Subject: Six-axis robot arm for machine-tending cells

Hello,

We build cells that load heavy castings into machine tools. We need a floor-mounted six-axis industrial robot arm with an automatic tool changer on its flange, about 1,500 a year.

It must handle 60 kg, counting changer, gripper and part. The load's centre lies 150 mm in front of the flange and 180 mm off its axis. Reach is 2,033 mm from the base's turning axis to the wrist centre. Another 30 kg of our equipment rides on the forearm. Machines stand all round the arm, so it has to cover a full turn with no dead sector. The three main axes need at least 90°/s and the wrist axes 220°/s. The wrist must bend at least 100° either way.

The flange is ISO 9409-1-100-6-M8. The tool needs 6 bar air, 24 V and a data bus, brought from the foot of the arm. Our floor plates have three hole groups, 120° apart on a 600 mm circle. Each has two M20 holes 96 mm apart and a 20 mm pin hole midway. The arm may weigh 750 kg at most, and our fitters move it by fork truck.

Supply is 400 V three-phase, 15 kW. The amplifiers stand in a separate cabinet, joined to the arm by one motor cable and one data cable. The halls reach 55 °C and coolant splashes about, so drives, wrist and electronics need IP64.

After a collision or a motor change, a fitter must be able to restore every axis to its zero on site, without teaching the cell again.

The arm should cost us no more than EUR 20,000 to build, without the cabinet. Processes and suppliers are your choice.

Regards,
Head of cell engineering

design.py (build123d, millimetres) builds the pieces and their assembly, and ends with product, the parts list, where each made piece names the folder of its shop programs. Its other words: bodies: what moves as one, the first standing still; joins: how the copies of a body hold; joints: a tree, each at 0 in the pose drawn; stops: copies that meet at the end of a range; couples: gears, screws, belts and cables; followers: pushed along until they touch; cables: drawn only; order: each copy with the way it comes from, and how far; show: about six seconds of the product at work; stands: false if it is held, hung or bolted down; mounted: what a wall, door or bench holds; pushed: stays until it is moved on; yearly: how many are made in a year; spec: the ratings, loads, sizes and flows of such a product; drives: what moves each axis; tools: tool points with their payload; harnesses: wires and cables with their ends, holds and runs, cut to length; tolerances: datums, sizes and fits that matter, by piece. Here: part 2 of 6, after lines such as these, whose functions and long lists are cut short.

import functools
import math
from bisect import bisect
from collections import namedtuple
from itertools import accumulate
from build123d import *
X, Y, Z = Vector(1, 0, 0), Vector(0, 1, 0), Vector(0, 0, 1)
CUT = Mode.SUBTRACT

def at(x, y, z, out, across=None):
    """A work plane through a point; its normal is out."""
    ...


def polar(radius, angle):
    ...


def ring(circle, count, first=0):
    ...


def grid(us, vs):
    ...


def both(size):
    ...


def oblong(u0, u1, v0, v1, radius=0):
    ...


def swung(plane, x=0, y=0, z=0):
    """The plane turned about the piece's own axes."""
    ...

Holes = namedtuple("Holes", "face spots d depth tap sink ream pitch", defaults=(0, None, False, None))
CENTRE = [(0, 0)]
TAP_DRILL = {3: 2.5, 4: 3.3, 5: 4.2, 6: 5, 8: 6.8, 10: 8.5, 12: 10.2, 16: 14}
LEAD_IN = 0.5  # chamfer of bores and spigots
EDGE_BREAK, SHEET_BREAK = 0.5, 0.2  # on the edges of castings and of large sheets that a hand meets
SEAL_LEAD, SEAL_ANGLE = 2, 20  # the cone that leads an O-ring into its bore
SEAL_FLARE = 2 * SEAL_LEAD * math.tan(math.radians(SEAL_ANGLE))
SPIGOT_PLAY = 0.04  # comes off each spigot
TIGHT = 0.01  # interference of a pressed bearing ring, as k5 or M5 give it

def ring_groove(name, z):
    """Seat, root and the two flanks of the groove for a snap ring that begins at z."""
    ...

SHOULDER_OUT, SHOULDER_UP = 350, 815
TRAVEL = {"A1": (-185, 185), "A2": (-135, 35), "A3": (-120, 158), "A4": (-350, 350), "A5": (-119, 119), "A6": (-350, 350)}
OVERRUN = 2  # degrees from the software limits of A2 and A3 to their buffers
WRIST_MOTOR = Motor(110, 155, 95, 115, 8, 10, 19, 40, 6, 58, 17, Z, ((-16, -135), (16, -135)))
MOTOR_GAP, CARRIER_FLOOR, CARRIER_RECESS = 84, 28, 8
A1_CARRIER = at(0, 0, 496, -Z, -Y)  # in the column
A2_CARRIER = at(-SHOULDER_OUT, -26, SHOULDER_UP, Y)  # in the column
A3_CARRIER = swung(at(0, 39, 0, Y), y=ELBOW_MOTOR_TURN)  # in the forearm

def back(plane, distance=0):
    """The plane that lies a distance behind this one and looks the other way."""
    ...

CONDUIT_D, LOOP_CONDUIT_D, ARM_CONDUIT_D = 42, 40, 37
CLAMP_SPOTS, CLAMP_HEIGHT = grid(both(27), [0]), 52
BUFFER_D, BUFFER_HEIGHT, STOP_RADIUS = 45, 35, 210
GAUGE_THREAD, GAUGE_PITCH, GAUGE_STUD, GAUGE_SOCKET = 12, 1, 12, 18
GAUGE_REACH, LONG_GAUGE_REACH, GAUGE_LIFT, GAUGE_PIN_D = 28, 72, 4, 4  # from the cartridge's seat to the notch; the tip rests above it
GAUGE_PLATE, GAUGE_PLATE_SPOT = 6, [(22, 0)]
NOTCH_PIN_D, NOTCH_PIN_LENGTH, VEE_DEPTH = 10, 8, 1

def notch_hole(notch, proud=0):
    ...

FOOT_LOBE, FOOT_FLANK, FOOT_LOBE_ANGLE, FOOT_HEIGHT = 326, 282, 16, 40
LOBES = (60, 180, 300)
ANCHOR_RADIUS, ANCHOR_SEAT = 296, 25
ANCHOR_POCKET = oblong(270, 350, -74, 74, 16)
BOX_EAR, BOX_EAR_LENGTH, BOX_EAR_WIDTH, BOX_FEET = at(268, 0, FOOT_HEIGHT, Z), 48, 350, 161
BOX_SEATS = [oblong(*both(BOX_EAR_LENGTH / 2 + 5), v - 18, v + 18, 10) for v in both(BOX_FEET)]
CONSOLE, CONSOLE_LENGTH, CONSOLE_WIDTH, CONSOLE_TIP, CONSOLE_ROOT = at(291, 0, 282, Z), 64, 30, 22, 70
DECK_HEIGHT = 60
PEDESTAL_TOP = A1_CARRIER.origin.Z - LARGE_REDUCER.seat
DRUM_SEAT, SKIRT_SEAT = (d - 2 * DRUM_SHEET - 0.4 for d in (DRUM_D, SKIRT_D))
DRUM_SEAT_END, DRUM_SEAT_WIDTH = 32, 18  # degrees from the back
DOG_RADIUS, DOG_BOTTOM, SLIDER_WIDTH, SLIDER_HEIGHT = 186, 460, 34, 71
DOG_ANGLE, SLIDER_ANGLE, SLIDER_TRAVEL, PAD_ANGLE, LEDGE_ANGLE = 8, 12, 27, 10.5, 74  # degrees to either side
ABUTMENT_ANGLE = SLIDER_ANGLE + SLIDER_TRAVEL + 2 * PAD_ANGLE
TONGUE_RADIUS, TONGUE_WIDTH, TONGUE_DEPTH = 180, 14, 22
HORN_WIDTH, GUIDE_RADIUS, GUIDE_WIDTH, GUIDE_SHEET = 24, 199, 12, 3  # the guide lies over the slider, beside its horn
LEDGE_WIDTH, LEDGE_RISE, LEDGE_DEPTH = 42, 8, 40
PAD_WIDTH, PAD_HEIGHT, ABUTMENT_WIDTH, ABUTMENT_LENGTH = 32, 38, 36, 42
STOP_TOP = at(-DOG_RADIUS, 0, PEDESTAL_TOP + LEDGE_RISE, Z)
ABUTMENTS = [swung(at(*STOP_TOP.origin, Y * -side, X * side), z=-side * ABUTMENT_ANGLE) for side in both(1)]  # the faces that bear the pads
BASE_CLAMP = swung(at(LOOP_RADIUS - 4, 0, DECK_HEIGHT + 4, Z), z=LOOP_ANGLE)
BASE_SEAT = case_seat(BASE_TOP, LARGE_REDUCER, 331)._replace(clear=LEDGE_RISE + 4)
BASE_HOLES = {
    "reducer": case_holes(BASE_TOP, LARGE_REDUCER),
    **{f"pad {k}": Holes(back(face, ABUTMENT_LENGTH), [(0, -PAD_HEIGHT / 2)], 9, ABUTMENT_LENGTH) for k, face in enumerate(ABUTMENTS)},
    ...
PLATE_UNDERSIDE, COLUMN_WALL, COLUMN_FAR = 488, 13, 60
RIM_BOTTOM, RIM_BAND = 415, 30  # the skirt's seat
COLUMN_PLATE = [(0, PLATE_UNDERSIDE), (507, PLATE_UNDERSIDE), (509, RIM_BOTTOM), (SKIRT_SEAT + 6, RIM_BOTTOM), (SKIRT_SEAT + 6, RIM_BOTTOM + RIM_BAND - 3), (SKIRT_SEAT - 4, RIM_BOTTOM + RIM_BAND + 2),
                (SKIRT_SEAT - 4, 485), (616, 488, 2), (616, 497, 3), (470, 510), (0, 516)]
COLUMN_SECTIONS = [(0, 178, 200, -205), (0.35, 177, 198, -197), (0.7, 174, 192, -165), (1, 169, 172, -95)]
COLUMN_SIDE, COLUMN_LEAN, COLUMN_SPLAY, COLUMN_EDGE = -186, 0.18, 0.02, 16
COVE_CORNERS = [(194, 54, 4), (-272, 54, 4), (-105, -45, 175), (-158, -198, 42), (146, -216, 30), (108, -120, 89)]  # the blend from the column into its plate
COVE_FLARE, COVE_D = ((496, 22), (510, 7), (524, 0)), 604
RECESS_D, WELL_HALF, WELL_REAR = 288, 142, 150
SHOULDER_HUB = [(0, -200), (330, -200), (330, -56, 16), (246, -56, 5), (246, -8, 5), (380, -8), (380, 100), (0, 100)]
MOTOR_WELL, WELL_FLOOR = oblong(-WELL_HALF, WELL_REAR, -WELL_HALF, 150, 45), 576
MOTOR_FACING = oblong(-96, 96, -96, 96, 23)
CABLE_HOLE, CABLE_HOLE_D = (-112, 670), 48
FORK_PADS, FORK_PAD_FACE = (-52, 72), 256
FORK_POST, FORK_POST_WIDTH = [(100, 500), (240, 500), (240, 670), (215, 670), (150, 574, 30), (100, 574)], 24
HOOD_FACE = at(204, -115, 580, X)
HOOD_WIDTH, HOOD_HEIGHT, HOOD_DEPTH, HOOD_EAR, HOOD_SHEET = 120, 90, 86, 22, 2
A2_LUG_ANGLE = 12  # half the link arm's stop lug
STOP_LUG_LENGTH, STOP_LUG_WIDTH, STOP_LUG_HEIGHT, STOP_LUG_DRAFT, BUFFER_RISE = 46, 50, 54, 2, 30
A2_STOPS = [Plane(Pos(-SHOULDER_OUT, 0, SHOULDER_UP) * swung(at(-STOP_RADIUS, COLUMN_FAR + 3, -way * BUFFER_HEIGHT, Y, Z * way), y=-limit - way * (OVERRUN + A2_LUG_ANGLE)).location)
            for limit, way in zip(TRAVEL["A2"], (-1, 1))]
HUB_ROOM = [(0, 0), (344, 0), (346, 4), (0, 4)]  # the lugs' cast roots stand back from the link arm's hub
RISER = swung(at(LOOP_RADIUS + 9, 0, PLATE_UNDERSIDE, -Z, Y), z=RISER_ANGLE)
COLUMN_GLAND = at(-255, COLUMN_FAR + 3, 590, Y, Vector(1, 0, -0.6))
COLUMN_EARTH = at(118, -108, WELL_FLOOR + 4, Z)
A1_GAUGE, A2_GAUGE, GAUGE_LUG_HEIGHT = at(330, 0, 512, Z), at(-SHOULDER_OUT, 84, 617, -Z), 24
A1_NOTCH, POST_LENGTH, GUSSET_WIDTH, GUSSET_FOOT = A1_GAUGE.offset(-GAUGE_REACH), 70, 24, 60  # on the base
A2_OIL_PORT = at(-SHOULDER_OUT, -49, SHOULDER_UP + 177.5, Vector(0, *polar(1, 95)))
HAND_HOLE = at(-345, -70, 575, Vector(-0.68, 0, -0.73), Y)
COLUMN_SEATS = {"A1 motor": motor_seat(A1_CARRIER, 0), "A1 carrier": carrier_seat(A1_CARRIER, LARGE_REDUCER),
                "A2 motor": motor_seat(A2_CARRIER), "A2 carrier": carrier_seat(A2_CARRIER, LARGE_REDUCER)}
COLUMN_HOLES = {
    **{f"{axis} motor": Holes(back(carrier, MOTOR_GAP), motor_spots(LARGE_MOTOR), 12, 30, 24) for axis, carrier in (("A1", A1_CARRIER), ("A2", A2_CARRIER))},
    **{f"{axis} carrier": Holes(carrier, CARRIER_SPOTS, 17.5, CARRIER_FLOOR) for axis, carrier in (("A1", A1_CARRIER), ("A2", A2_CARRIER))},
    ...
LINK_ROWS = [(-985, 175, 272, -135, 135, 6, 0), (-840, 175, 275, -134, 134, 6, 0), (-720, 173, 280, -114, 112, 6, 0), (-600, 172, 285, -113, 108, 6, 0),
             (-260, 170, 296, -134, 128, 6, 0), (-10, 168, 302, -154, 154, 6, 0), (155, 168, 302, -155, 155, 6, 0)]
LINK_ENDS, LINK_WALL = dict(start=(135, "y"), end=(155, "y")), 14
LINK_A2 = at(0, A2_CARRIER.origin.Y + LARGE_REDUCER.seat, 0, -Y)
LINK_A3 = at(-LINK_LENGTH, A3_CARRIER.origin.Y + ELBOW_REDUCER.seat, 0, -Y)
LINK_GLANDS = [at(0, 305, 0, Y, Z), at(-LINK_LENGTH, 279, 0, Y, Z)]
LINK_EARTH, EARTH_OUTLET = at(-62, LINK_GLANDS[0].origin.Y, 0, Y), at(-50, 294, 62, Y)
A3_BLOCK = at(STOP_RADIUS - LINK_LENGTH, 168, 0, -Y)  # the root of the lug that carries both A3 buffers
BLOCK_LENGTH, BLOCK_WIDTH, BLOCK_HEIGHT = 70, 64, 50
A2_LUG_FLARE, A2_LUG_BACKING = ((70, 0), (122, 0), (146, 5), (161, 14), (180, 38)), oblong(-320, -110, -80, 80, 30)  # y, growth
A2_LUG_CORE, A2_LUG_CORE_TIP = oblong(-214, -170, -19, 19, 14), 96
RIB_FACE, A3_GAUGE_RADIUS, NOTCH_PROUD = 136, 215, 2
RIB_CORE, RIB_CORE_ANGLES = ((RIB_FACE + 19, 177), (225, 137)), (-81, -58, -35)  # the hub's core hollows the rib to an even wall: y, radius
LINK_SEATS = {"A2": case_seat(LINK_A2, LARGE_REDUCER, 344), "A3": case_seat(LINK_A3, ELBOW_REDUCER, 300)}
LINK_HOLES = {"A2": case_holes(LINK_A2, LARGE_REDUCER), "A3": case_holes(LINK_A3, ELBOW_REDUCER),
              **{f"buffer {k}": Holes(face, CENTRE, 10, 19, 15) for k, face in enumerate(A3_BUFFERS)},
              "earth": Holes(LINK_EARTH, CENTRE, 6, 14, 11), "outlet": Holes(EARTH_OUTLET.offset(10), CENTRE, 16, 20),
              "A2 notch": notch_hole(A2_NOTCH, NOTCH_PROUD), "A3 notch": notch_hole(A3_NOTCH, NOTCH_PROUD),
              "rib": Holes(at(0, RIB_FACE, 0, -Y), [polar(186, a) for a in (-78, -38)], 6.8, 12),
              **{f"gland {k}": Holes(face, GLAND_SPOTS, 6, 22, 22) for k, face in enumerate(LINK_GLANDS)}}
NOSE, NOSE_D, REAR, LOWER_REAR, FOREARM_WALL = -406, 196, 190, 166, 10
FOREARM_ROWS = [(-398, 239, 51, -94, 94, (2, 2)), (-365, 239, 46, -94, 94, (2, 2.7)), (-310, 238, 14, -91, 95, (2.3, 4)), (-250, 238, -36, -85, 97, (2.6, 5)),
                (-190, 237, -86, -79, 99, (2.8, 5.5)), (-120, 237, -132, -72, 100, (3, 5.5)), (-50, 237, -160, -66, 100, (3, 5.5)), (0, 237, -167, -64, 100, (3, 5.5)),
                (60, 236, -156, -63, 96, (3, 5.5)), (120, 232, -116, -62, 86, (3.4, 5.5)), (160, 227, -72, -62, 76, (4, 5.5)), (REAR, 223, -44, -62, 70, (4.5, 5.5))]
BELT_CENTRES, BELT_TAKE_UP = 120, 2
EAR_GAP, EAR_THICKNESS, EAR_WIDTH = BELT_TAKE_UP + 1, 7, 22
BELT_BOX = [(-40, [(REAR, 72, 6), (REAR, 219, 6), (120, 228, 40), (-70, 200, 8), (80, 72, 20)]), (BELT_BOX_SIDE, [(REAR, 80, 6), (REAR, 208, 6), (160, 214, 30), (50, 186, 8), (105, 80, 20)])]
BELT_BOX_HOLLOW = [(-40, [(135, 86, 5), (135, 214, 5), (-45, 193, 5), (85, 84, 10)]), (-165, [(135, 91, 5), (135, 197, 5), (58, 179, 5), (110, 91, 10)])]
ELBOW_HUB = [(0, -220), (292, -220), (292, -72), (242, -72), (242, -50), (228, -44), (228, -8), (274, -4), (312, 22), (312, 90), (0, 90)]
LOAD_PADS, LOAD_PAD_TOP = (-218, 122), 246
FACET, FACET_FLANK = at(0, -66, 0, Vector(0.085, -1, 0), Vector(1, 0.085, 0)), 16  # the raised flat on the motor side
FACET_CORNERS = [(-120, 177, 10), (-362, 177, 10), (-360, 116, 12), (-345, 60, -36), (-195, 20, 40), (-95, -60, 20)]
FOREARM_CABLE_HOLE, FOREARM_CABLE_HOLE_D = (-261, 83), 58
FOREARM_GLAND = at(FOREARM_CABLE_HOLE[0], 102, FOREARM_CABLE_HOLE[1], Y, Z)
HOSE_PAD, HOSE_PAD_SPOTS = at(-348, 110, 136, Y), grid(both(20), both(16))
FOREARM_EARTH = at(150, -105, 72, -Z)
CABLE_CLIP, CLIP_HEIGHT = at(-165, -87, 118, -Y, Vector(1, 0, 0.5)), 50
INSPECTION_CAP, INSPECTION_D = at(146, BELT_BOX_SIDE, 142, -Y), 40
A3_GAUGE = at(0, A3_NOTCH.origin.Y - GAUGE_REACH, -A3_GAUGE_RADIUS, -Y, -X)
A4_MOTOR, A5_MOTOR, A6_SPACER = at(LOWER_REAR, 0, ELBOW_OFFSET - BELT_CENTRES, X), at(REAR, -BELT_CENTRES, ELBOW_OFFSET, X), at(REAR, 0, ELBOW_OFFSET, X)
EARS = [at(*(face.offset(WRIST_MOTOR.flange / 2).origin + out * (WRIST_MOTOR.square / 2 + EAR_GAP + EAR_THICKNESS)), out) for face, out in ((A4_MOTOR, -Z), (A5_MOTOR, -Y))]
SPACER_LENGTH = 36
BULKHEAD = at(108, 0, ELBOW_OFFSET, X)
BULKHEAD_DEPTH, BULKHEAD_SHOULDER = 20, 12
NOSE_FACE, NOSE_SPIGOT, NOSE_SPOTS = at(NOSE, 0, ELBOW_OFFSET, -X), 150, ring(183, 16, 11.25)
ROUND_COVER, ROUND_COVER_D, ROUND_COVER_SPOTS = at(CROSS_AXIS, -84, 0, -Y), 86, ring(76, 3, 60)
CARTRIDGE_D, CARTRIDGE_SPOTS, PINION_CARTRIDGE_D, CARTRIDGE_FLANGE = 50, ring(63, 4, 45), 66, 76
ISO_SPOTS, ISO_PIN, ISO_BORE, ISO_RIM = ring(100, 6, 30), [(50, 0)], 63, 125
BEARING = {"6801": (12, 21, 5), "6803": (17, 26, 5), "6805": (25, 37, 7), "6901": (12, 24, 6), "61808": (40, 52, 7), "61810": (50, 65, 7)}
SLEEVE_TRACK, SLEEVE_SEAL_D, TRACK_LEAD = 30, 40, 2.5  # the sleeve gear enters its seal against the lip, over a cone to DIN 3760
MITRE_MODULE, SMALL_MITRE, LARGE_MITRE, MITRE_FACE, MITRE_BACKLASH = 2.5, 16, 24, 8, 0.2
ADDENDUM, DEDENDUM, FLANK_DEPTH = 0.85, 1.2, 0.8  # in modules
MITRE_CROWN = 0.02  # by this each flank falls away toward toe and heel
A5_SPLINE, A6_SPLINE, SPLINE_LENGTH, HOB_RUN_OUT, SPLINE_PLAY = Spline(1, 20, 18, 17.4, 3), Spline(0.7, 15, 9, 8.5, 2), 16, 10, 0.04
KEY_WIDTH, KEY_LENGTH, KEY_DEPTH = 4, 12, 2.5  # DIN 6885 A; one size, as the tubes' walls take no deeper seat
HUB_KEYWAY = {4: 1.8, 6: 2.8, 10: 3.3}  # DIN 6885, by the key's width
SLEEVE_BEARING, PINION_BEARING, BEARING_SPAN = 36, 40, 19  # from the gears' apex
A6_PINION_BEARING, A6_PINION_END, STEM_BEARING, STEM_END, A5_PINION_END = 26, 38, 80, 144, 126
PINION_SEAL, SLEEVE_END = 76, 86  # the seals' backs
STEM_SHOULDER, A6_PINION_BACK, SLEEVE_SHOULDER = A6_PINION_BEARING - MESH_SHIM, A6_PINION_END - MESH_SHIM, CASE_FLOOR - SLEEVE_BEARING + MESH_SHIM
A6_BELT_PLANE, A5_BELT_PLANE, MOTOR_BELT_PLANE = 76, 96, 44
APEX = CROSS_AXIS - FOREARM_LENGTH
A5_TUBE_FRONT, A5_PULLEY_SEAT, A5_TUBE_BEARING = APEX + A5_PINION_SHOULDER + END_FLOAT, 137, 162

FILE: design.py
A5_TUBE = [(A5_SPLINE.bore, A5_TUBE_FRONT, 2.5), (28, A5_TUBE_FRONT, 1), (28, A5_PULLEY_SEAT), (25 + TIGHT, A5_PULLEY_SEAT), (25 + TIGHT, 169, LEAD_IN), (A5_SPLINE.bore, 169)]
A5_TUBE_KEY = REAR - MOTOR_BELT_PLANE + 3
A6_SHAFT_FRONT, A6_SHAFT_SHOULDER, A6_SHAFT_END = APEX + STEM_END - SPLINE_LENGTH, 171, 185
# As a tube 15 x 3 the inner shaft first whirls at 5400 rpm; it runs to 3000
A6_SHAFT = [(A6_SPLINE.bore, A6_SHAFT_FRONT, 1.8), (15, A6_SHAFT_FRONT, LEAD_IN), (15, A6_SHAFT_SHOULDER), (13.98, A6_SHAFT_SHOULDER), (13.98, A6_SHAFT_END, LEAD_IN), (A6_SPLINE.bore, A6_SHAFT_END)]
COUPLING = [(14, A6_SHAFT_SHOULDER), (32, A6_SHAFT_SHOULDER, 1), (32, 216, 1), (WRIST_MOTOR.shaft, 216, LEAD_IN), (WRIST_MOTOR.shaft, 186), (14, 186)]
COUPLING_SCREW, COUPLING_PIN = Holes(at(0, 16, 204, Y), CENTRE, 5, 6.5, 6.5), Holes(at(0, 16, 178, Y), CENTRE, 4, 32)
MOTOR_SPACER = [(37, -28, LEAD_IN), (48, -28, 1), (48, -8), (WRIST_MOTOR.spigot - SPIGOT_PLAY, -8, LEAD_IN), (WRIST_MOTOR.spigot - SPIGOT_PLAY, 0), (134, 0, 1), (134, SPACER_LENGTH, 1),
                (WRIST_MOTOR.spigot, SPACER_LENGTH, LEAD_IN), (WRIST_MOTOR.spigot, SPACER_LENGTH - 6), (36, SPACER_LENGTH - 6), (36, -18), (34, -18), (34, -21), (37, -21)]
SLEEVE_CARTRIDGE = [(33.5, -2), (SLEEVE_SEAL_D, -2), (SLEEVE_SEAL_D, -8, LEAD_IN), (CARTRIDGE_D - 0.02, -8, 1), (CARTRIDGE_D - 0.02, SLEEVE_SHOULDER), (CARTRIDGE_FLANGE, SLEEVE_SHOULDER), (CARTRIDGE_FLANGE, 31, LEAD_IN),
                    (37 - TIGHT, 31, LEAD_IN), (37 - TIGHT, 0), (33.5, 0)]
SLEEVE_CARTRIDGE_HOLES = Holes(Plane.XY.offset(31), CARTRIDGE_SPOTS, 5.5, 6, sink=(11.2, 0))
PINION_CARTRIDGE = [(33.5, -2), (PINION_CARTRIDGE_D - SPIGOT_PLAY, -2, LEAD_IN), (PINION_CARTRIDGE_D - SPIGOT_PLAY, 22), (CARTRIDGE_FLANGE - SPIGOT_PLAY, 22), (CARTRIDGE_FLANGE - SPIGOT_PLAY, 30.45),
                    (70.4, 30.45), (70.4, 31.85), (44, 31.85), (44, PINION_SEAL - PINION_BEARING, LEAD_IN), (37 - TIGHT, PINION_SEAL - PINION_BEARING, LEAD_IN), (37 - TIGHT, 0), (33.5, 0)]  # an O-ring in the rebate presses it home
CARTRIDGE_SEAL, COVER_SEAL, SPIGOT_SEAL = 31.2, -6, 18  # planes of their O-rings
CLIP_PLANE = BEARING_SPAN + BEARING["6805"][2]
CARTRIDGE_GROOVE = ring_groove("Bore circlip", CLIP_PLANE)
SLEEVE_CLIP = 83
BEARING_SPACER = [(25.1, 0), (28.5, 0), (28.5, BEARING_SPAN - 7), (25.1, BEARING_SPAN - 7)]
ROUND_COVER_PROFILE = [(0, -30), (21, -30), (21, -32), (24, -32), (24, -38, LEAD_IN), (36, -38, 1), (36, -12), (PINION_CARTRIDGE_D - SPIGOT_PLAY, -12, LEAD_IN), (PINION_CARTRIDGE_D - SPIGOT_PLAY, 0),
                       (ROUND_COVER_D, 0), (ROUND_COVER_D, 4, 1), (0, 4)]
CENTRING_PLUG = [(6.6, -25), (19.98, -25, LEAD_IN), (19.98, 0), (28, 0), (28, 3, LEAD_IN), (6.6, 3)]

# ---------------------------------------------------------------- gauges: z from the cartridge's seat
THREAD_ROOT, THREAD_RELIEF = 10.4, 2
GAUGE_COLLAR, GAUGE_TOP, SPRING_SEATS = 8, 18, (-6, 12)
GAUGE_SPRING = {"wire": 0.5, "outer": 6.2, "active_coils": 8, "free_length": 26, "fitted_length": SPRING_SEATS[1] - SPRING_SEATS[0]}
E_CLIP = (3.2, 7, 0.6)  # DIN 6799: one takes the spring, the other keeps the pin in
PIN_CLIPS = (-GAUGE_STUD - E_CLIP[2], SPRING_SEATS[1])
STUD_END = [(GAUGE_THREAD, -GAUGE_STUD, 1), (GAUGE_THREAD, -THREAD_RELIEF), (THREAD_ROOT, -THREAD_RELIEF), (THREAD_ROOT, 0)]
GAUGE_CARTRIDGE = [(4.2, -GAUGE_STUD), *STUD_END, (20, 0), (20, GAUGE_COLLAR, 1), (THREAD_ROOT, GAUGE_COLLAR), (THREAD_ROOT, GAUGE_COLLAR + THREAD_RELIEF), (GAUGE_THREAD, GAUGE_COLLAR + THREAD_RELIEF),
                   (GAUGE_THREAD, GAUGE_TOP, 1), (7.5, GAUGE_TOP), (7.5, SPRING_SEATS[0]), (4.2, SPRING_SEATS[0])]
GAUGE_POST = [(0, -GAUGE_STUD), *STUD_END, (28, 0), (28, POST_LENGTH, 3), (0, POST_LENGTH)]
POST_HOLE = notch_hole(Plane.XY.offset(POST_LENGTH))
NOTCH_PIN = [(0, -NOTCH_PIN_LENGTH), (NOTCH_PIN_D + 0.04, -NOTCH_PIN_LENGTH, LEAD_IN), (NOTCH_PIN_D + 0.04, 0), (0, 0)]


def gauge_pin(reach):
    return [(0, GAUGE_LIFT - reach), (GAUGE_PIN_D - 0.03, GAUGE_LIFT - reach, 1.7), (GAUGE_PIN_D - 0.03, GAUGE_TOP - 1, 0.3), (0, GAUGE_TOP - 1)]


PIN_GROOVES = [(GAUGE_PIN_D, E_CLIP[0], z, z + E_CLIP[2] + 0.05) for z in PIN_CLIPS]

# ---------------------------------------------------------------- tool: z from the flange's face
ADAPTER_D, ADAPTER_HEIGHT, CHANGER_D, CHANGER_HEIGHT, BRACKET_SHEET = 204, 17, 136, 42, 8
CHANGER_SPOTS, BRACKET_SPOTS = ring(116, 6), [polar(88, a) for a in (-20, 5, 30, 130, 150, 170, 195)]
CHANGER_PILOT = 40
TOOL_ADAPTER = [(CHANGER_PILOT, -5), (ISO_BORE - SPIGOT_PLAY, -5, LEAD_IN), (ISO_BORE - SPIGOT_PLAY, 0), (ADAPTER_D, 0, 1), (ADAPTER_D, ADAPTER_HEIGHT, 1), (CHANGER_PILOT, ADAPTER_HEIGHT, LEAD_IN)]
ADAPTER_FACE = Plane.XY.offset(ADAPTER_HEIGHT)
ADAPTER_HOLES = {"flange": Holes(ADAPTER_FACE, ISO_SPOTS, 9, ADAPTER_HEIGHT, sink=(15, 10)),
                 "changer": Holes(ADAPTER_FACE, CHANGER_SPOTS[1:3] + CHANGER_SPOTS[4:], 8, ADAPTER_HEIGHT, ADAPTER_HEIGHT), "bracket": Holes(ADAPTER_FACE, BRACKET_SPOTS, 9, ADAPTER_HEIGHT)}
BRACKET_OUTLINE = [(100, 100, 99), (-100, 100, 99), (-100, -100, 30), (-314, -100, 12), (-314, -186, 12), (-274, -224, 12), (100, -224, 30)]
BRACKET_BORE = 128
VALVE_SPOT, VALVE_SPOTS = (-225, -145), grid(both(78), both(30))
RAIL_SPOT, RAIL_LENGTH, RAIL_SIZE, RAIL_SPOTS = (-120, -212), 290, 20, grid(both(120), [0])
TOOL_CLAMP = at(70, -180, 0, Z, Y)
BRACKET_HOLES = {"adapter": Holes(Plane.XY, BRACKET_SPOTS, 8, BRACKET_SHEET, BRACKET_SHEET), "valves": Holes(at(*VALVE_SPOT, 0, Z), VALVE_SPOTS, 6, BRACKET_SHEET, BRACKET_SHEET),
                 "rail": Holes(at(*RAIL_SPOT, 0, Z), RAIL_SPOTS, 6, BRACKET_SHEET, BRACKET_SHEET), "clamp": Holes(TOOL_CLAMP, CLAMP_SPOTS, 6, BRACKET_SHEET, BRACKET_SHEET)}
BRACKET_MOUTHS = [Holes(back(h.face, BRACKET_SHEET), [(u, -v) for u, v in h.spots], TAP_DRILL[h.d], 2, sink=(h.d + 2 * EDGE_BREAK, 0)) for h in BRACKET_HOLES.values()]  # the threads' open ends


# ================================================================ sketches and features
def outline(points, plane=Plane.XY):
    """A face through corners (u, v) or (u, v, radius)."""
    corners = [Vector(p[0], p[1]) for p in points]
    runs = []
    for k, (corner, point) in enumerate(zip(corners, points)):
        radius = point[2] if len(point) > 2 else 0
        if not radius:
            runs.append([corner])
            continue
        a, b = (corners[k - 1] - corner).normalized(), (corners[(k + 1) % len(corners)] - corner).normalized()
        half = math.acos(a.dot(b)) / 2
        runs.append([corner + a * (radius / math.tan(half)), corner + (a + b).normalized() * (radius / math.sin(half) - radius), corner + b * (radius / math.tan(half))])
    return chained(runs, plane)


def chained(runs, plane):
    """A face round corners and three-point arcs, with straight lines between them."""
    runs, edges = [[plane.from_local_coords(Vector(p)) for p in run] for run in runs], []
    for run, following in zip(runs, runs[1:] + runs[:1]):
        if len(run) == 3:
            edges.append(Edge.make_three_point_arc(*run))
        if (following[0] - run[-1]).length > 1e-5:
            edges.append(Edge.make_line(run[-1], following[0]))
    return Face(Wire(edges))


def hull(circles, plane=Plane.XY):
    """A face round circles (u, v, radius), taken anticlockwise; a negative radius is a hollow."""
    normals = [math.degrees(math.atan2(b[1] - a[1], b[0] - a[0]) - math.acos((a[2] - b[2]) / math.dist(a[:2], b[:2]))) for a, b in zip(circles, circles[1:] + circles[:1])]
    runs = []
    for k, (u, v, radius) in enumerate(circles):
        sweep = (normals[k] - normals[k - 1]) % math.copysign(360, radius)
        runs.append([Vector(u, v) + Vector(polar(radius, normals[k - 1] + sweep * share)) for share in (0, 0.5, 1)])
    return chained(runs, plane)


def chamfered(profile):
    """(radius, z) of a turned profile whose corners are (diameter, z) or (diameter, z, chamfer)."""
    corners, out = [Vector(p[0] / 2, p[1]) for p in profile], []
    for k, (corner, point) in enumerate(zip(corners, profile)):
        out += [corner + (other - corner).normalized() * point[2] for other in (corners[k - 1], corners[(k + 1) % len(corners)])] if len(point) > 2 else [corner]
    return [(p.X, p.Y) for p in out]


def turn(profile, plane=Plane.XY, mode=Mode.ADD):
    """Revolves a profile about the plane's normal."""
    half = Face(Wire.make_polygon([plane.from_local_coords((r, 0, z)) for r, z in chamfered(profile)]))
    revolve(half, Axis(plane.origin, plane.z_dir), mode=mode)


def disc(d, z0, z1, plane=Plane.XY, mode=Mode.ADD, bore=0):
    turn([(bore, z0), (d, z0), (d, z1), (bore, z1)], plane, mode)


def pad(points, z0, z1, plane=Plane.XY, mode=Mode.ADD):
    extrude(outline(points, plane.offset(z0)), z1 - z0, dir=plane.z_dir, mode=mode)


def boss(face, length, width, depth, radius, slope=0.1, edge=0):
    """A cast pad under a face, widening toward its root; edge: the chamfer round its top."""
    top = [(0, -edge), (edge, edge * slope)] if edge else [(0, 0)]
    loft([outline(oblong(*both(length / 2 + grow), *both(width / 2 + grow), radius + grow), face.offset(-down)) for down, grow in (*top, (depth, depth * slope))], ruled=bool(edge))


def faces_on(part, *planes):
    return [face for plane in planes for face in part.faces().filter_by(plane) if abs(plane.to_local_coords(face.center()).Z) < 1e-3]


def rims(part, *planes):
    """The edges round the faces that lie in these planes."""
    return ShapeList(edge for face in faces_on(part, *planes) for edge in face.outer_wire().edges())


def lug(points, z0, z1, plane):
    """A cast plate whose edges are broken on both sides."""
    with BuildPart(mode=Mode.PRIVATE) as plate:
        pad(points, z0, z1, plane)
        chamfer(rims(plate, plane.offset(z0), plane.offset(z1)), EDGE_BREAK)
    add(plate.part)


def drill_size(h):
    return h.d - h.pitch if h.pitch else TAP_DRILL[h.d] if h.tap else h.d


def drill(*patterns):
    holes = []
    for h in patterns:
        drilled = drill_size(h)
        wall = [(h.d, 0), (h.d, -h.tap), (drilled, -h.tap), (drilled, -h.depth)] if 0 < h.tap < h.depth else [(h.d, 0), (h.d, -h.depth)]
        if h.sink:
            d, depth = h.sink
            wall = [(d, 0), *([(d, -depth), (h.d, -depth)] if depth else [(h.d, (h.d - d) / 2)]), *wall[1:]]
        with BuildPart(mode=Mode.PRIVATE) as hole:
            turn([(0, 0.5), (wall[0][0], 0.5), *wall, (0, -h.depth)])
        holes += [hole.part.moved(h.face.location * Pos(spot)) for spot in h.spots]
    add(holes, mode=CUT)


def bore(*seats):
    for seat in seats:
        wall, top = [(seat.faced, seat.clear), (seat.faced, 0)] if seat.faced else [], 0
        for k, (d, depth) in enumerate(seat.bores):
            mouth = [(d + SEAL_FLARE, top), (d, top - SEAL_LEAD)] if k == seat.sealed else [(d, top)] if k else [(d + 2 * LEAD_IN, 0), (d, -LEAD_IN)]
            wall += [*mouth, (d, -depth)]
            top = -depth
        turn([(0, wall[0][1]), *wall, (0, top)], seat.face, CUT)


def key_plane(d, z):
    """The floor of a keyseat on a shaft along z."""
    return at(d / 2 - KEY_DEPTH, 0, z, X, Z)


def keyseat(d, z):
    pad(oblong(*both(KEY_LENGTH / 2), *both(KEY_WIDTH / 2), KEY_WIDTH / 2), 0, KEY_WIDTH, key_plane(d, z), CUT)


def keyway(d, z0, z1, width=KEY_WIDTH):
    pad(oblong(0, d / 2 + HUB_KEYWAY[width], *both(width / 2)), z0, z1, mode=CUT)


def groove(seat, root, z0, z1, plane=Plane.XY):
    """On a shaft, or in a bore if the root is the larger."""
    disc(max(seat + 1, root), z0, z1, plane, CUT, bore=root if root < seat else 0)


def involute(radius, pitch_radius):
    """The angle by which a 20 degree flank at this radius has left its place on the pitch circle."""
    pressure = math.radians(20)
    angle = math.acos(min(pitch_radius * math.cos(pressure) / radius, 1))
    return math.tan(angle) - angle - math.tan(pressure) + pressure


def spline_outline(spline, play=0):
    """An involute spline; with play, its socket."""
    pitch_radius = spline.module * spline.teeth / 2
    radii = [pitch_radius + h * spline.module for h in (-1.25, -0.5, 0.2, 1)]
    flank = [(r + play, math.degrees(math.pi / 2 / spline.teeth - involute(r, pitch_radius) + play / r)) for r in radii]
    return [polar(r, k * 360 / spline.teeth + side * a) for k in range(spline.teeth) for side in (-1, 1) for r, a in flank[::-side]]


def mitre_rim(teeth):
    """Corners of a mitre gear's toothed rim as (diameter, z from the apex): toe root, toe tip, heel tip, heel root."""
    radius = MITRE_MODULE * teeth / 2
    toe = 1 - MITRE_FACE / (radius * math.sqrt(2))
    tip, root = (h * MITRE_MODULE / math.sqrt(2) for h in (ADDENDUM, -DEDENDUM - 0.2))
    return [(round(2 * (radius + h) * share, 2), round((radius - h) * share, 2)) for h, share in ((root, toe), (tip, toe), (tip, 1), (root, 1))]


def mitre_gap(teeth):
    """The tooth gap that lies on +x, with involute flanks and a round root: its sections beyond the toe, in the middle and beyond the heel."""
    d = MITRE_MODULE * teeth
    cone, sections = d / math.sqrt(2), []
    for place in (-1.5, 0, 1.5):  # in half face widths
        share = 1 + (place - 1) * MITRE_FACE / 2 / cone
        room = MITRE_BACKLASH / 4 + MITRE_CROWN * place ** 2 / share

        def spot(height, side):
            r = cone + height * MITRE_MODULE
            angle = side * (math.pi / 2 / teeth + math.sqrt(2) * (involute(r, cone) + room / r))
            ray = Vector(*polar(r / math.sqrt(2), math.degrees(angle)), d - r / math.sqrt(2))
            return ray * (d * share / (ray.X + ray.Z))

        left, right = (Edge.make_spline([spot(k / 4 - FLANK_DEPTH, side) for k in range(9)]) for side in both(1))
        root = Edge.make_spline([left @ 0, spot(-DEDENDUM, 0), right @ 0], [-(left % 0), right % 0], scale=False)
        sections.append(Wire([root, right, Edge.make_line(right @ 1, left @ 1), left]))
    return sections


def mitre_teeth(teeth, phase):
    """Cuts the gaps; phase is in pitches."""
    gap = Solid.make_loft(mitre_gap(teeth))
    add([gap.rotate(Axis.Z, (k + phase) * 360 / teeth) for k in range(teeth)], mode=CUT)


def section(x, y0, y1, z0, z1, n, mid, slope, side):
    """The outline across X at x: y0 to y1 wide at height mid, z0 to z1 high. n: 2 an ellipse, 3 full, 6 nearly square; (above, below) if they differ. Both halves lean in from mid by slope, the draft."""
    y, half, edges = (y0 + y1) / 2, (y1 - y0) / 2, []
    for high, power in zip((z1 - mid, z0 - mid), n if isinstance(n, tuple) else (n, n)):
        if abs(high) < 1e-6:
            edges.append(Edge.make_line((x, y1, mid), (x, y0, mid)))
            continue
        lean = min(slope * abs(high), 0.6 * half)
        turns = [k * math.pi / 400 for k in range(401)]
        rise = [abs(math.sin(t)) ** (2 / power) if 0 < k < 400 else 0 for k, t in enumerate(turns)]
        fine = [Vector(x, y + (half - lean * r) * math.copysign(abs(math.cos(t)) ** (2 / power), math.cos(t)), mid + high * r) for t, r in zip(turns, rise)]
        run = [0, *accumulate((b - a).length for a, b in zip(fine, fine[1:]))]
        spots = [(bisect(run, s := run[-1] * k / 20) - 1, s) for k in range(1, 20)]
        points = [fine[0], *(fine[i] + (fine[i + 1] - fine[i]) * ((s - run[i]) / (run[i + 1] - run[i])) for i, s in spots), fine[-1]]
        ways = [Vector(0, -lean, way * high).normalized() * (run[-1] / 20) for way in (1, -1)]
        edges.append(Edge.make_spline(points, ways, parameters=list(range(21)), scale=False))
    return Wire([edges[side < 0], Edge.make_line((x, y0, mid), (x, y1, mid))] if side else edges)


def rounded(s, depth, how):
    """Rows that close the end s over depth: a "dome", a barrel about "y" or "z" (which narrows at its tip, for draft), or "flat" with an edge of that radius."""
    x, y0, y1, z0, z1, n, mid = s
    y, out = (y0 + y1) / 2, []
    for f in (0.12, 0.2, 0.3, 0.4, 0.5, 0.6, 0.7, 0.8, 0.87, 0.93, 0.97, 0.99, 1):
        fy, fz = {"dome": (f, f), "y": (1, f), "z": (f, 1 - (1 - f) ** 4 * 1.3), "flat": (1, 1)}[how]
        edge = abs(depth) * (1 - f) * (how == "flat")
        out.append((x + depth * (1 - math.sqrt(1 - f * f)), y + (y0 - y) * fy + edge, y + (y1 - y) * fy - edge, mid + (z0 - mid) * fz + edge, mid + (z1 - mid) * fz - edge, n, mid))
    return out


def even(rows):
    """Rows at even steps, on curves that pass through the given ones and never overshoot them: a loft through uneven sections bulges."""
    flat = [(*r[:5], *(r[5] if isinstance(r[5], tuple) else (r[5], r[5])), r[6]) for r in rows]
    steps = [math.hypot(b[0] - a[0], max(abs(v - u) for u, v in zip(a[1:5], b[1:5]))) for a, b in zip(flat, flat[1:])]
    rates = [[(v - u) / h for u, v in zip(a, b)] for a, b, h in zip(flat, flat[1:], steps)]
    slopes = [rates[0], *([2 * p * q / (p + q) if p * q > 0 else 0 for p, q in zip(a, b)] for a, b in zip(rates, rates[1:])), rates[-1]]
    out, count = [], min(max(round(sum(steps) / 15), 20), 40)
    for i in range(count):
        s, k = i * sum(steps) / (count - 1), 0
        while k < len(steps) - 1 and s > steps[k]:
            s, k = s - steps[k], k + 1
        t, h = s / steps[k], steps[k]
        r = [(1 + 2 * t) * (1 - t) ** 2 * a + t * (1 - t) ** 2 * h * p + t * t * (3 - 2 * t) * b + t * t * (t - 1) * h * q for a, b, p, q in zip(flat[k], flat[k + 1], slopes[k], slopes[k + 1])]
        out.append((*r[:5], (r[5], r[6]), r[7]))
    return out


def laid(rows, wall, start, end, past):
    rows = [(*r[:5], r[5] if len(r) > 5 else 2.5, r[6] if len(r) > 6 else (r[3] + r[4]) / 2) for r in rows]
    if wall:
        slope = lambda k, i: (rows[min(k + 1, len(rows) - 1)][i] - rows[max(k - 1, 0)][i]) / (rows[min(k + 1, len(rows) - 1)][0] - rows[max(k - 1, 0)][0])
        rows = [(r[0], *(r[i] + wall * math.hypot(1, slope(k, i)) * (1 if i % 2 else -1) for i in range(1, 5)), *r[5:]) for k, r in enumerate(rows)]
    for way, how in ((1, start), (-1, end)):
        first, rest = (rows[0], rows[1:]) if way > 0 else (rows[-1], rows[-2::-1])
        first = (first[0] + way * (wall if how else -past * bool(wall)), *first[1:])
        rows = ((rounded(first, way * max(how[0] - wall, 1), how[1]) if how else [first]) + rest)[::way]
    return even(rows)


def body(rows, wall=0.0, start=None, end=None, side=0, past=1.0, draft=1.5, at=Plane.XY):
    """A smooth solid along X through rows (x, y0, y1, z0, z1, n, mid); n and mid may be left off; mid = z0 (a flat bottom) is for solid bodies with square or dome ends only.
    start, end: (depth, "dome", "y", "z" or "flat") closes that end inside the first or last x, round or with an edge radius, and the next row lies further in than depth; None cuts it square and leaves it open.
    With wall: the room inside, which runs past an open end. side: 1 or -1 gives only what lies above or below mid; a room then reaches 1 past it, so that a half shell is the one less the other. at: where X, Y and Z lie."""
    rows = [(*r[:6], r[6] - side * bool(wall)) for r in laid(rows, wall, start, end, past)]
    near = [(rows[max(k - 1, 0)], rows[min(k + 1, len(rows) - 1)]) for k in range(len(rows))]
    steep = [min(math.hypot(1, max(abs(b[1] - a[1]), abs(b[2] - a[2])) / (b[0] - a[0])), 4) for a, b in near]
    return Solid.make_loft([at * section(*r, math.tan(math.radians(draft)) * s, side) for r, s in zip(rows, steep)])


# ================================================================ castings
def foot_outline(inset, height):
    runs = []
    for a in LOBES:
        runs.append([polar(FOOT_LOBE - inset, a + k * FOOT_LOBE_ANGLE) for k in (-1, 0, 1)])
        runs.append([runs[-1][-1], polar(FOOT_FLANK - inset, a + 60), polar(FOOT_LOBE - inset, a + 120 - FOOT_LOBE_ANGLE)])
    return chained(runs, Plane.XY.offset(height))


def stop_arc(width, angle, corner, plane=Plane.XY, radius=DOG_RADIUS):
    """A face along a circle about A1; the stop dog's circle passes through the plane's origin."""
    face = chained([[X * DOG_RADIUS - Vector(polar(radius + side * width / 2, side * k * angle)) for k in (-1, 0, 1)] for side in (1, -1)], plane)
    return face.fillet_2d(corner, face.vertices())


def stop_pocket():
    """The tongue's groove; it runs on under the pads, which give."""
    return stop_arc(TONGUE_WIDTH, ABUTMENT_ANGLE - PAD_ANGLE, 5.5, STOP_TOP, TONGUE_RADIUS)


def stop_facing():
    return stop_arc(LEDGE_WIDTH + 24, ABUTMENT_ANGLE, 10, STOP_TOP)


def drum_facing():
    """The drum's seat is milled as far as the drum reaches."""
    inner, outer = ([polar(DRUM_SEAT / 2 + out, a) for a in angles] for out, angles in ((0, (DRUM_SEAT_END, 180, -DRUM_SEAT_END)), (DRUM_SEAT_WIDTH, (-DRUM_SEAT_END, 180, DRUM_SEAT_END))))
    ends = [Vector(polar((DRUM_SEAT + DRUM_SEAT_WIDTH) / 2, side * DRUM_SEAT_END)) + Vector(polar(DRUM_SEAT_WIDTH / 2, side * (DRUM_SEAT_END - 90))) for side in both(1)]
    return chained([inner, [inner[2], ends[0], outer[0]], outer, [outer[2], ends[1], inner[0]]], Plane.XY.offset(FOOT_HEIGHT))


def base_outside(stock=0):
    """Foot, deck and pedestal, with stock on the faces that are machined."""
    with BuildPart() as base:
        loft([foot_outline(height / 20, height) for height in (-stock, FOOT_HEIGHT)])
        fillet(base.edges().group_by(Axis.Z)[-1], 5)
        boss(BOX_EAR, BOX_EAR_LENGTH, BOX_EAR_WIDTH, FOOT_HEIGHT + stock, 10, 0.05, EDGE_BREAK)
        for v in both(BOX_FEET):
            boss(at(BOX_EAR.origin.X, v, FOOT_HEIGHT + 3, Z), BOX_EAR_LENGTH - 4, 24, 8, 8)
        tip, heel = both(-CONSOLE_LENGTH / 2)
        pad([(-130, -3), (heel - 3, -3), (heel + stock, stock), (tip, stock), (tip, -CONSOLE_TIP, 3), (heel, -CONSOLE_TIP, 20), (-130, -CONSOLE_ROOT)], *both(CONSOLE_WIDTH / 2), at(*CONSOLE.origin, -Y))
        turn([(0, 30), (DRUM_SEAT + 7, 30), (DRUM_SEAT + 5.6, DECK_HEIGHT, 2), (354, DECK_HEIGHT, 4), (338, PEDESTAL_TOP + 3), (0, PEDESTAL_TOP + 3)])
        boss(BASE_CLAMP, 66, 30, 10, 12)
        loft([stop_arc(LEDGE_WIDTH + grow, LEDGE_ANGLE + grow / 6, 4, STOP_TOP.offset(z)) for z, grow in ((-LEDGE_DEPTH, 2), (3, 0))], ruled=True)
        for face in ABUTMENTS:
            boss(Plane(face.from_local_coords((0, PAD_HEIGHT, -ABUTMENT_LENGTH / 2)), face.x_dir, Z), ABUTMENT_WIDTH, ABUTMENT_LENGTH + 3, PAD_HEIGHT + LEDGE_DEPTH, 3, 0.02)
    return base.part


@functools.cache
def base_room():
    """The hollow of pedestal and foot, between six ribs"""
    with BuildPart() as room:
        turn([(0, -40), (468, -40), (472, -3), (468, 38, 6), (324, 38, 8), (310, 332), (270, 350), (150, 350), (152, 368), (278, 368, 3), (274, 440), (0, 440)])
        for a in range(0, 360, 60):
            loft([outline(oblong(165, 240, *both(half)), swung(Plane.XY.offset(height), z=a)) for height, half in ((8, 7), (48, 9))], mode=CUT)
    return room.part


def make_base():
    with BuildPart() as base:
        add(base_outside())
        chamfer(rims(base, Plane.XY), EDGE_BREAK)
        add(base_room(), mode=CUT)
        bore(BASE_SEAT)
        for seat in BOX_SEATS:
            pad(seat, 0, 5, BOX_EAR, CUT)
        for a in LOBES:
            pad(ANCHOR_POCKET, ANCHOR_SEAT, FOOT_HEIGHT + 1, swung(Plane.XY, z=a), CUT)
            chamfer(base.edges(Select.NEW), EDGE_BREAK)
        extrude(drum_facing(), DECK_HEIGHT, dir=Z, mode=CUT)
        extrude(stop_facing(), PAD_HEIGHT + 1, dir=Z, mode=CUT)
        extrude(stop_pocket(), TONGUE_DEPTH, dir=-Z, mode=CUT)
        for face in ABUTMENTS:
            pad(oblong(*both(ABUTMENT_WIDTH), 4, PAD_HEIGHT + 1), -ABUTMENT_LENGTH - 5, -ABUTMENT_LENGTH, face, CUT)
        drill(*BASE_HOLES.values())
    return base.part


def column_section(share, shoulder, rear, front, wall=0, y=None):
    """The column's side outline, on a plane that leans as the side face does by this share."""
    normal = Vector(-COLUMN_SPLAY * share, -1, COLUMN_LEAN * share)
    plane = Plane((-SHOULDER_OUT, (COLUMN_SIDE + wall) * share if y is None else y, SHOULDER_UP), x_dir=(1, -COLUMN_SPLAY * share, 0), z_dir=normal)
    corners = [(front, 490), (rear - 36, 470), (rear - 40, 612)]
    return hull([(0, 0, shoulder - wall), *((x + SHOULDER_OUT, z - SHOULDER_UP, 40 - wall) for x, z in corners)], plane)


def column_body(wall, floor):
    _, shoulder, rear, front = COLUMN_SECTIONS[0]
    with BuildPart() as shell:
        loft([column_section(*row, wall) for row in COLUMN_SECTIONS])
        fillet(shell.faces().filter_by(GeomType.PLANE).sort_by(Axis.Y)[0].edges(), COLUMN_EDGE - wall / 2)
        loft([column_section(0, shoulder, rear, front, wall + draft, y) for y, draft in ((0, 0), (COLUMN_FAR - wall, 2))])
        split(bisect_by=Plane.XY.offset(floor))
    return shell.part


def stop_lug(face):
    """It carries an A2 buffer, and grows from the column's middle plane."""
    grown = [(z, (BUFFER_RISE - z) * math.tan(math.radians(STOP_LUG_DRAFT))) for z in (-face.origin.Y - 0.5, STOP_LUG_HEIGHT)]
    block = Solid.make_loft([outline(oblong(-STOP_LUG_LENGTH - grow, grow, *both(STOP_LUG_WIDTH / 2 + grow), 3), face.offset(z)).outer_wire() for z, grow in grown], ruled=True)
    return block.chamfer(EDGE_BREAK, None, rims(block, face.offset(STOP_LUG_HEIGHT)))

@functools.cache
def column_outside():
    with BuildPart() as column:
        loft([hull([(x, y, r + flare) for x, y, r in COVE_CORNERS], Plane.XY.offset(z)) for z, flare in COVE_FLARE])
        disc(COVE_D, 490, 530, mode=Mode.INTERSECT)
        with BuildPart() as cheek:
            add(column_body(0, 493))
            chamfer(rims(cheek, at(0, COLUMN_FAR, 0, Y)).sort_by(Axis.Z)[1:], EDGE_BREAK)
        turn(COLUMN_PLATE)
        turn([(0, 500), (276, 500), (248, 583), (0, 583)])  # seat of the A1 motor
        for x in FORK_PADS:
            for side, depth, slope in ((-1, 48, 0.2), (1, 38, 0.03)):
                boss(at(x, side * FORK_PAD_FACE, 622, Y * side), 34, 112, depth, 14, slope, EDGE_BREAK)
            lug(FORK_POST, *both(FORK_POST_WIDTH / 2), Plane.YZ.offset(x))
        for face in A2_STOPS:
            root = face.to_local_coords(A2_CARRIER.origin).Y * 0.4
            loft([hull([(-28, 0, 26 + grow), (-28, root, 38 + grow)], face.offset(-down)) for down, grow in ((0, 0), (face.origin.Y + 0.5, 2))])
            add(stop_lug(face))
        turn(HUB_ROOM, at(-SHOULDER_OUT, COLUMN_FAR, SHOULDER_UP, Y), CUT)
        extrude(stop_arc(HORN_WIDTH, DOG_ANGLE, 3, at(DOG_RADIUS, 0, DOG_BOTTOM, Z, -X), TONGUE_RADIUS), PLATE_UNDERSIDE - DOG_BOTTOM + 2, dir=Z)
        boss(at(-SHOULDER_OUT, A2_GAUGE.origin.Y + 14, A2_GAUGE.origin.Z + GAUGE_LUG_HEIGHT / 2, Y), 32, GAUGE_LUG_HEIGHT, 42, 4, 0)
        boss(COLUMN_GLAND, 92, 50, 10, 22)
        boss(HOOD_FACE, HOOD_WIDTH + 2 * HOOD_EAR, HOOD_HEIGHT, 30, 8, 0.03, EDGE_BREAK)
        with BuildPart() as gauge_lug:
            loft([hull([(290, 0, 34 + grow), (A1_GAUGE.origin.X, 0, 20 + grow)], Plane.XY.offset(A1_GAUGE.origin.Z - down)) for down, grow in ((0, 0), (GAUGE_LUG_HEIGHT, 1))])
            chamfer(rims(gauge_lug, A1_GAUGE, A1_GAUGE.offset(-GAUGE_LUG_HEIGHT)), EDGE_BREAK)
    return column.part


@functools.cache
def column_well():
    """The open room round the A1 motor."""
    with BuildPart() as well:
        pad(MOTOR_WELL, WELL_FLOOR, 1000)
        fillet(well.edges().group_by(Axis.Z)[0], 3)
        disc(251, 500, 583, mode=CUT)
        disc(22, -5, 0, COLUMN_EARTH, CUT)
        add([Solid.make_cylinder(STOP_RADIUS + 32, 70, at(-SHOULDER_OUT, -3, SHOULDER_UP, Y)), *map(stop_lug, A2_STOPS)], mode=CUT)
    return well.part


@functools.cache
def column_room():
    """The hollow of the column, in which the harness runs, and the openings into it"""
    with BuildPart() as room:
        add(column_body(COLUMN_WALL, 518))
        pad(oblong(-WELL_HALF - COLUMN_WALL, WELL_REAR + COLUMN_WALL, -WELL_HALF - COLUMN_WALL, 200, 58), WELL_FLOOR - COLUMN_WALL, 1000, mode=CUT)
        pad(oblong(-185, 220, -18, 100), 500, 1000, mode=CUT)
        disc(240, 500, 600, mode=CUT)
        turn(SHOULDER_HUB, A2_CARRIER, CUT)
        disc(CABLE_HOLE_D, 175, 270, at(CABLE_HOLE[0], 0, CABLE_HOLE[1], -Y))
        disc(40, -70, 0, A2_OIL_PORT, CUT)
        pad(oblong(-35, 35, -45, 45, 25), -25, 25, HAND_HOLE)
        disc(CONDUIT_D + 4, -230, 20, RISER)
        disc(CONDUIT_D, -40, 20, COLUMN_GLAND)
        pad(oblong(-48, 48, -32, 32, 14), -34, 40, HOOD_FACE)
    return room.part


SHOULDER_RECESS = [(0, 3), (RECESS_D - 6, 3, 5), (RECESS_D + 2, 150), (0, 150)]  # from the A2 motor's face
SHOULDER_POCKET = [(0, CARRIER_RECESS), (292, CARRIER_RECESS, 2), (295, 44), (331, 46, 2), (334, 110), (0, 110)]  # from the carrier's face


def make_column():
    with BuildPart() as column:
        add(column_outside())
        add(column_well(), mode=CUT)
        add(column_room(), mode=CUT)
        turn(SHOULDER_RECESS, back(A2_CARRIER, MOTOR_GAP), CUT)
        turn(SHOULDER_POCKET, A2_CARRIER, CUT)
        side, = faces_on(column, Plane(column_section(*COLUMN_SECTIONS[-1])))
        fillet(side.inner_wires().sort_by(SortBy.LENGTH)[-1].edges(), EDGE_BREAK)  # mouth of the motor's recess
        fillet(rims(column, at(0, -WELL_HALF, 0, Y)).sort_by(Axis.Z)[-1], EDGE_BREAK)  # rim of the well
        chamfer(rims(column, at(0, COLUMN_FAR, 0, Y)).sort_by(SortBy.LENGTH)[-1], EDGE_BREAK)  # mouth of the reducer's pocket
        pad(MOTOR_FACING, 0, 4, back(A1_CARRIER, MOTOR_GAP), CUT)
        bore(*COLUMN_SEATS.values())
        disc(SKIRT_SEAT + 12, RIM_BOTTOM, RIM_BOTTOM + RIM_BAND + 1, mode=CUT, bore=SKIRT_SEAT)
        drill(*COLUMN_HOLES.values())
    return column.part


@functools.cache
def link_outside():
    with BuildPart() as link:
        add(body(LINK_ROWS, **LINK_ENDS))
        turn([(0, 3), (336, 3), (336, -38, 4), (316, -62, 8), (280, -160), (0, -160)], LINK_A2)
        turn([(0, 3), (292, 3), (292, -36, 4), (268, -54, 6), (236, -100), (0, -100)], LINK_A3)
        side = at(0, 0, 0, -Y)
        loft([outline([(*polar(r, 180 + way * (A2_LUG_ANGLE + flare / 4)), 5 + flare / 2) for r, way in ((140, -1), (242 + flare, -1), (242 + flare, 1), (140, 1))], side.offset(-y))
              for y, flare in A2_LUG_FLARE], ruled=True)
        loft([chained([[polar(radius, a) for a in (-88, -60, -32)], [(140, -20)], [(0, -130)]], side.offset(-y)) for y, radius in ((RIB_FACE, 197), (160, 194), (240, 150))], ruled=True)  # rib
        pad(oblong(*both(BLOCK_LENGTH / 2), *both(BLOCK_WIDTH / 2), 8), -13, BLOCK_HEIGHT, A3_BLOCK)
        for face in LINK_GLANDS:
            boss(face, 92, 52, 12, 24, 0.4)
        turn([(0, 0), (20, 0), (28, -10), (0, -10)], LINK_EARTH)
    return link.part


@functools.cache
def link_room():
    """The hollow of the link arm, open under both reducers"""
    with BuildPart() as room:
        add(body(LINK_ROWS, LINK_WALL, **LINK_ENDS))
        turn([(0, 0), (130, 0), (100, -28, 4), (0, -28)], A3_BLOCK, CUT)
        extrude(outline(A2_LUG_BACKING, at(0, 175, 0, Y)), 17, dir=Y, taper=45, mode=CUT)
        extrude(outline(A2_LUG_CORE, at(0, A2_LUG_CORE_TIP, 0, Y)), 105, dir=Y, taper=-3)
        turn([(0, 50), (278, 50), (278, -32), (256, -32), (256, -50), (270, -62), (240, -135), (0, -135)], LINK_A2)
        sectors = [chained([[polar(radius, a) for a in RIB_CORE_ANGLES], [(100, -15)], [(20, -100)]], at(0, y, 0, -Y)) for y, radius in RIB_CORE]
        loft([face.fillet_2d(10, face.vertices()) for face in sectors], ruled=True)
        turn([(0, 50), (234, 50), (234, -27), (214, -27), (196, -90), (0, -90)], LINK_A3)
        for face in LINK_GLANDS:
            disc(CONDUIT_D, -30, 30, face)
    return room.part


def make_link_arm():
    with BuildPart() as link:
        add(link_outside())
        add(link_room(), mode=CUT)
        bore(*LINK_SEATS.values())
        drill(*LINK_HOLES.values())
    return link.part


def forearm_body(wall=0):
    rows = [(x, -top, -bottom, near, far, n, 0) for x, top, bottom, near, far, n in FOREARM_ROWS]
    return body(rows, wall, at=at(0, 0, 0, Y))


def raised_flat(wall=0):
    """The forearm's flat with its flanks of 45 degrees; with a wall, the core that follows it."""
    loft([hull([(u, v, r + down - wall * math.sqrt(2)) for u, v, r in FACET_CORNERS], FACET.offset(-down)) for down in (wall, wall + FACET_FLANK)], ruled=True)


LOWER_STEP, LOWER_FACING = oblong(-90, 100, -140, 58), oblong(-57, 57, -57.5, 57.5, 12)  # the lower motor's face, in its own plane
A3_LUGS = [swung(at(STOP_RADIUS, 160, way * (BLOCK_WIDTH / 2 + BUFFER_HEIGHT + 25), Y), y=limit - way * OVERRUN) for limit, way in zip(TRAVEL["A3"], (1, -1))]  # they meet the A3 buffers
# The wall is twice as thick behind each lug, so that the buffer gives before the casting does
A3_LUG_BACKING = [(0, 0), (86, 0), (146, 18), (0, 18)]
A3_BACKING_PLACES = (85, 0), (92, 12)  # depth under the lug's top, and its lean with the wall


@functools.cache
def forearm_outside():
    with BuildPart() as forearm:
        add(forearm_body())
        raised_flat()
        turn([(0, 3), (NOSE_D, 3), (NOSE_D, -22), (176, -40), (0, -40)], NOSE_FACE)
        turn([(0, -37), (316, -37), (310, 71, 3), (0, 71)], A3_CARRIER)  # shroud of the reducer
        with BuildPart() as belt_box:
            loft([outline(points, at(0, y, 0, -Y)) for y, points in BELT_BOX])
            fillet(belt_box.faces().sort_by(Axis.Y)[0].edges(), 5)
        pad(LOWER_STEP, 3, 40, A4_MOTOR, CUT)
        pad(oblong(-8, 40, *both(100)), 0, 80, EARS[0], CUT)  # room for the lower draw screw's key
        for face in EARS:
            pad(oblong(-20, 7, *both(EAR_WIDTH / 2), 5), -EAR_THICKNESS, 0, face)
            pad(oblong(-20, -7, *both(EAR_WIDTH / 2), 5), -EAR_THICKNESS - 8, -EAR_THICKNESS, face)
        for x in LOAD_PADS:
            boss(at(x, 0, LOAD_PAD_TOP, Z), 100, 96, 34, 8, 0.2, EDGE_BREAK)
        for face in A3_LUGS:
            boss(face, 44, 48, 100, 6, 0.02, EDGE_BREAK)
        boss(FOREARM_GLAND, 92, 52, 45, 24, 0.1, EDGE_BREAK)
        boss(HOSE_PAD, 60, 52, 32, 8, 0.1, EDGE_BREAK)
        boss(CABLE_CLIP, 24, 24, 17, 10, 0.2)
        turn([(0, 0), (20, 0), (24, -8), (0, -8)], FOREARM_EARTH)
        lug([(70, -85), (-60, -85), (-20, 20, 10), (38, 20, 10)], -GAUGE_LUG_HEIGHT, -GAUGE_PLATE, A3_GAUGE)
    return forearm.part


ELBOW_RECESS = [(0, 3), (266, 3), (274, 150), (0, 150)]  # from the A3 motor's face
ELBOW_POCKET = [(0, CARRIER_RECESS), (248, CARRIER_RECESS, 2), (250, 31), (286, 33, 2), (289, 90), (0, 90)]  # from the carrier's face


@functools.cache
def forearm_room():
    """The hollow of the forearm, for shafts, belts and the harness"""
    with BuildPart() as room:
        add(forearm_body(FOREARM_WALL))
        raised_flat(FOREARM_WALL)
        pad(oblong(NOSE + 26, LOWER_REAR - 24, -200, 200), -300, 300, mode=Mode.INTERSECT)
        loft([outline(points, at(0, y, 0, -Y)) for y, points in BELT_BOX_HOLLOW])
        turn(ELBOW_HUB, A3_CARRIER, CUT)
        for face, (depth, lean) in zip(A3_LUGS, A3_BACKING_PLACES):
            turn(A3_LUG_BACKING, Plane(face.offset(-depth).location * Rot(lean, lean, 0)), CUT)
        pad(oblong(-75, 150, -88, 150), -BULKHEAD_DEPTH, 3, BULKHEAD, CUT)
        extrude(hull([(0, 0, 41), (0, BELT_CENTRES, 44)], A4_MOTOR.offset(-24)), 31, dir=-X)
        disc(92, -30, -24, A4_MOTOR)
        extrude(hull([(0, 0, 46), (BELT_CENTRES, 0, 50)], A5_MOTOR.offset(-24)), 40, dir=-X)
        disc(INSPECTION_D, -25, 30, INSPECTION_CAP)
        disc(CONDUIT_D, -40, 20, FOREARM_GLAND)
        disc(FOREARM_CABLE_HOLE_D, -220, -150, FOREARM_GLAND)
    return room.part
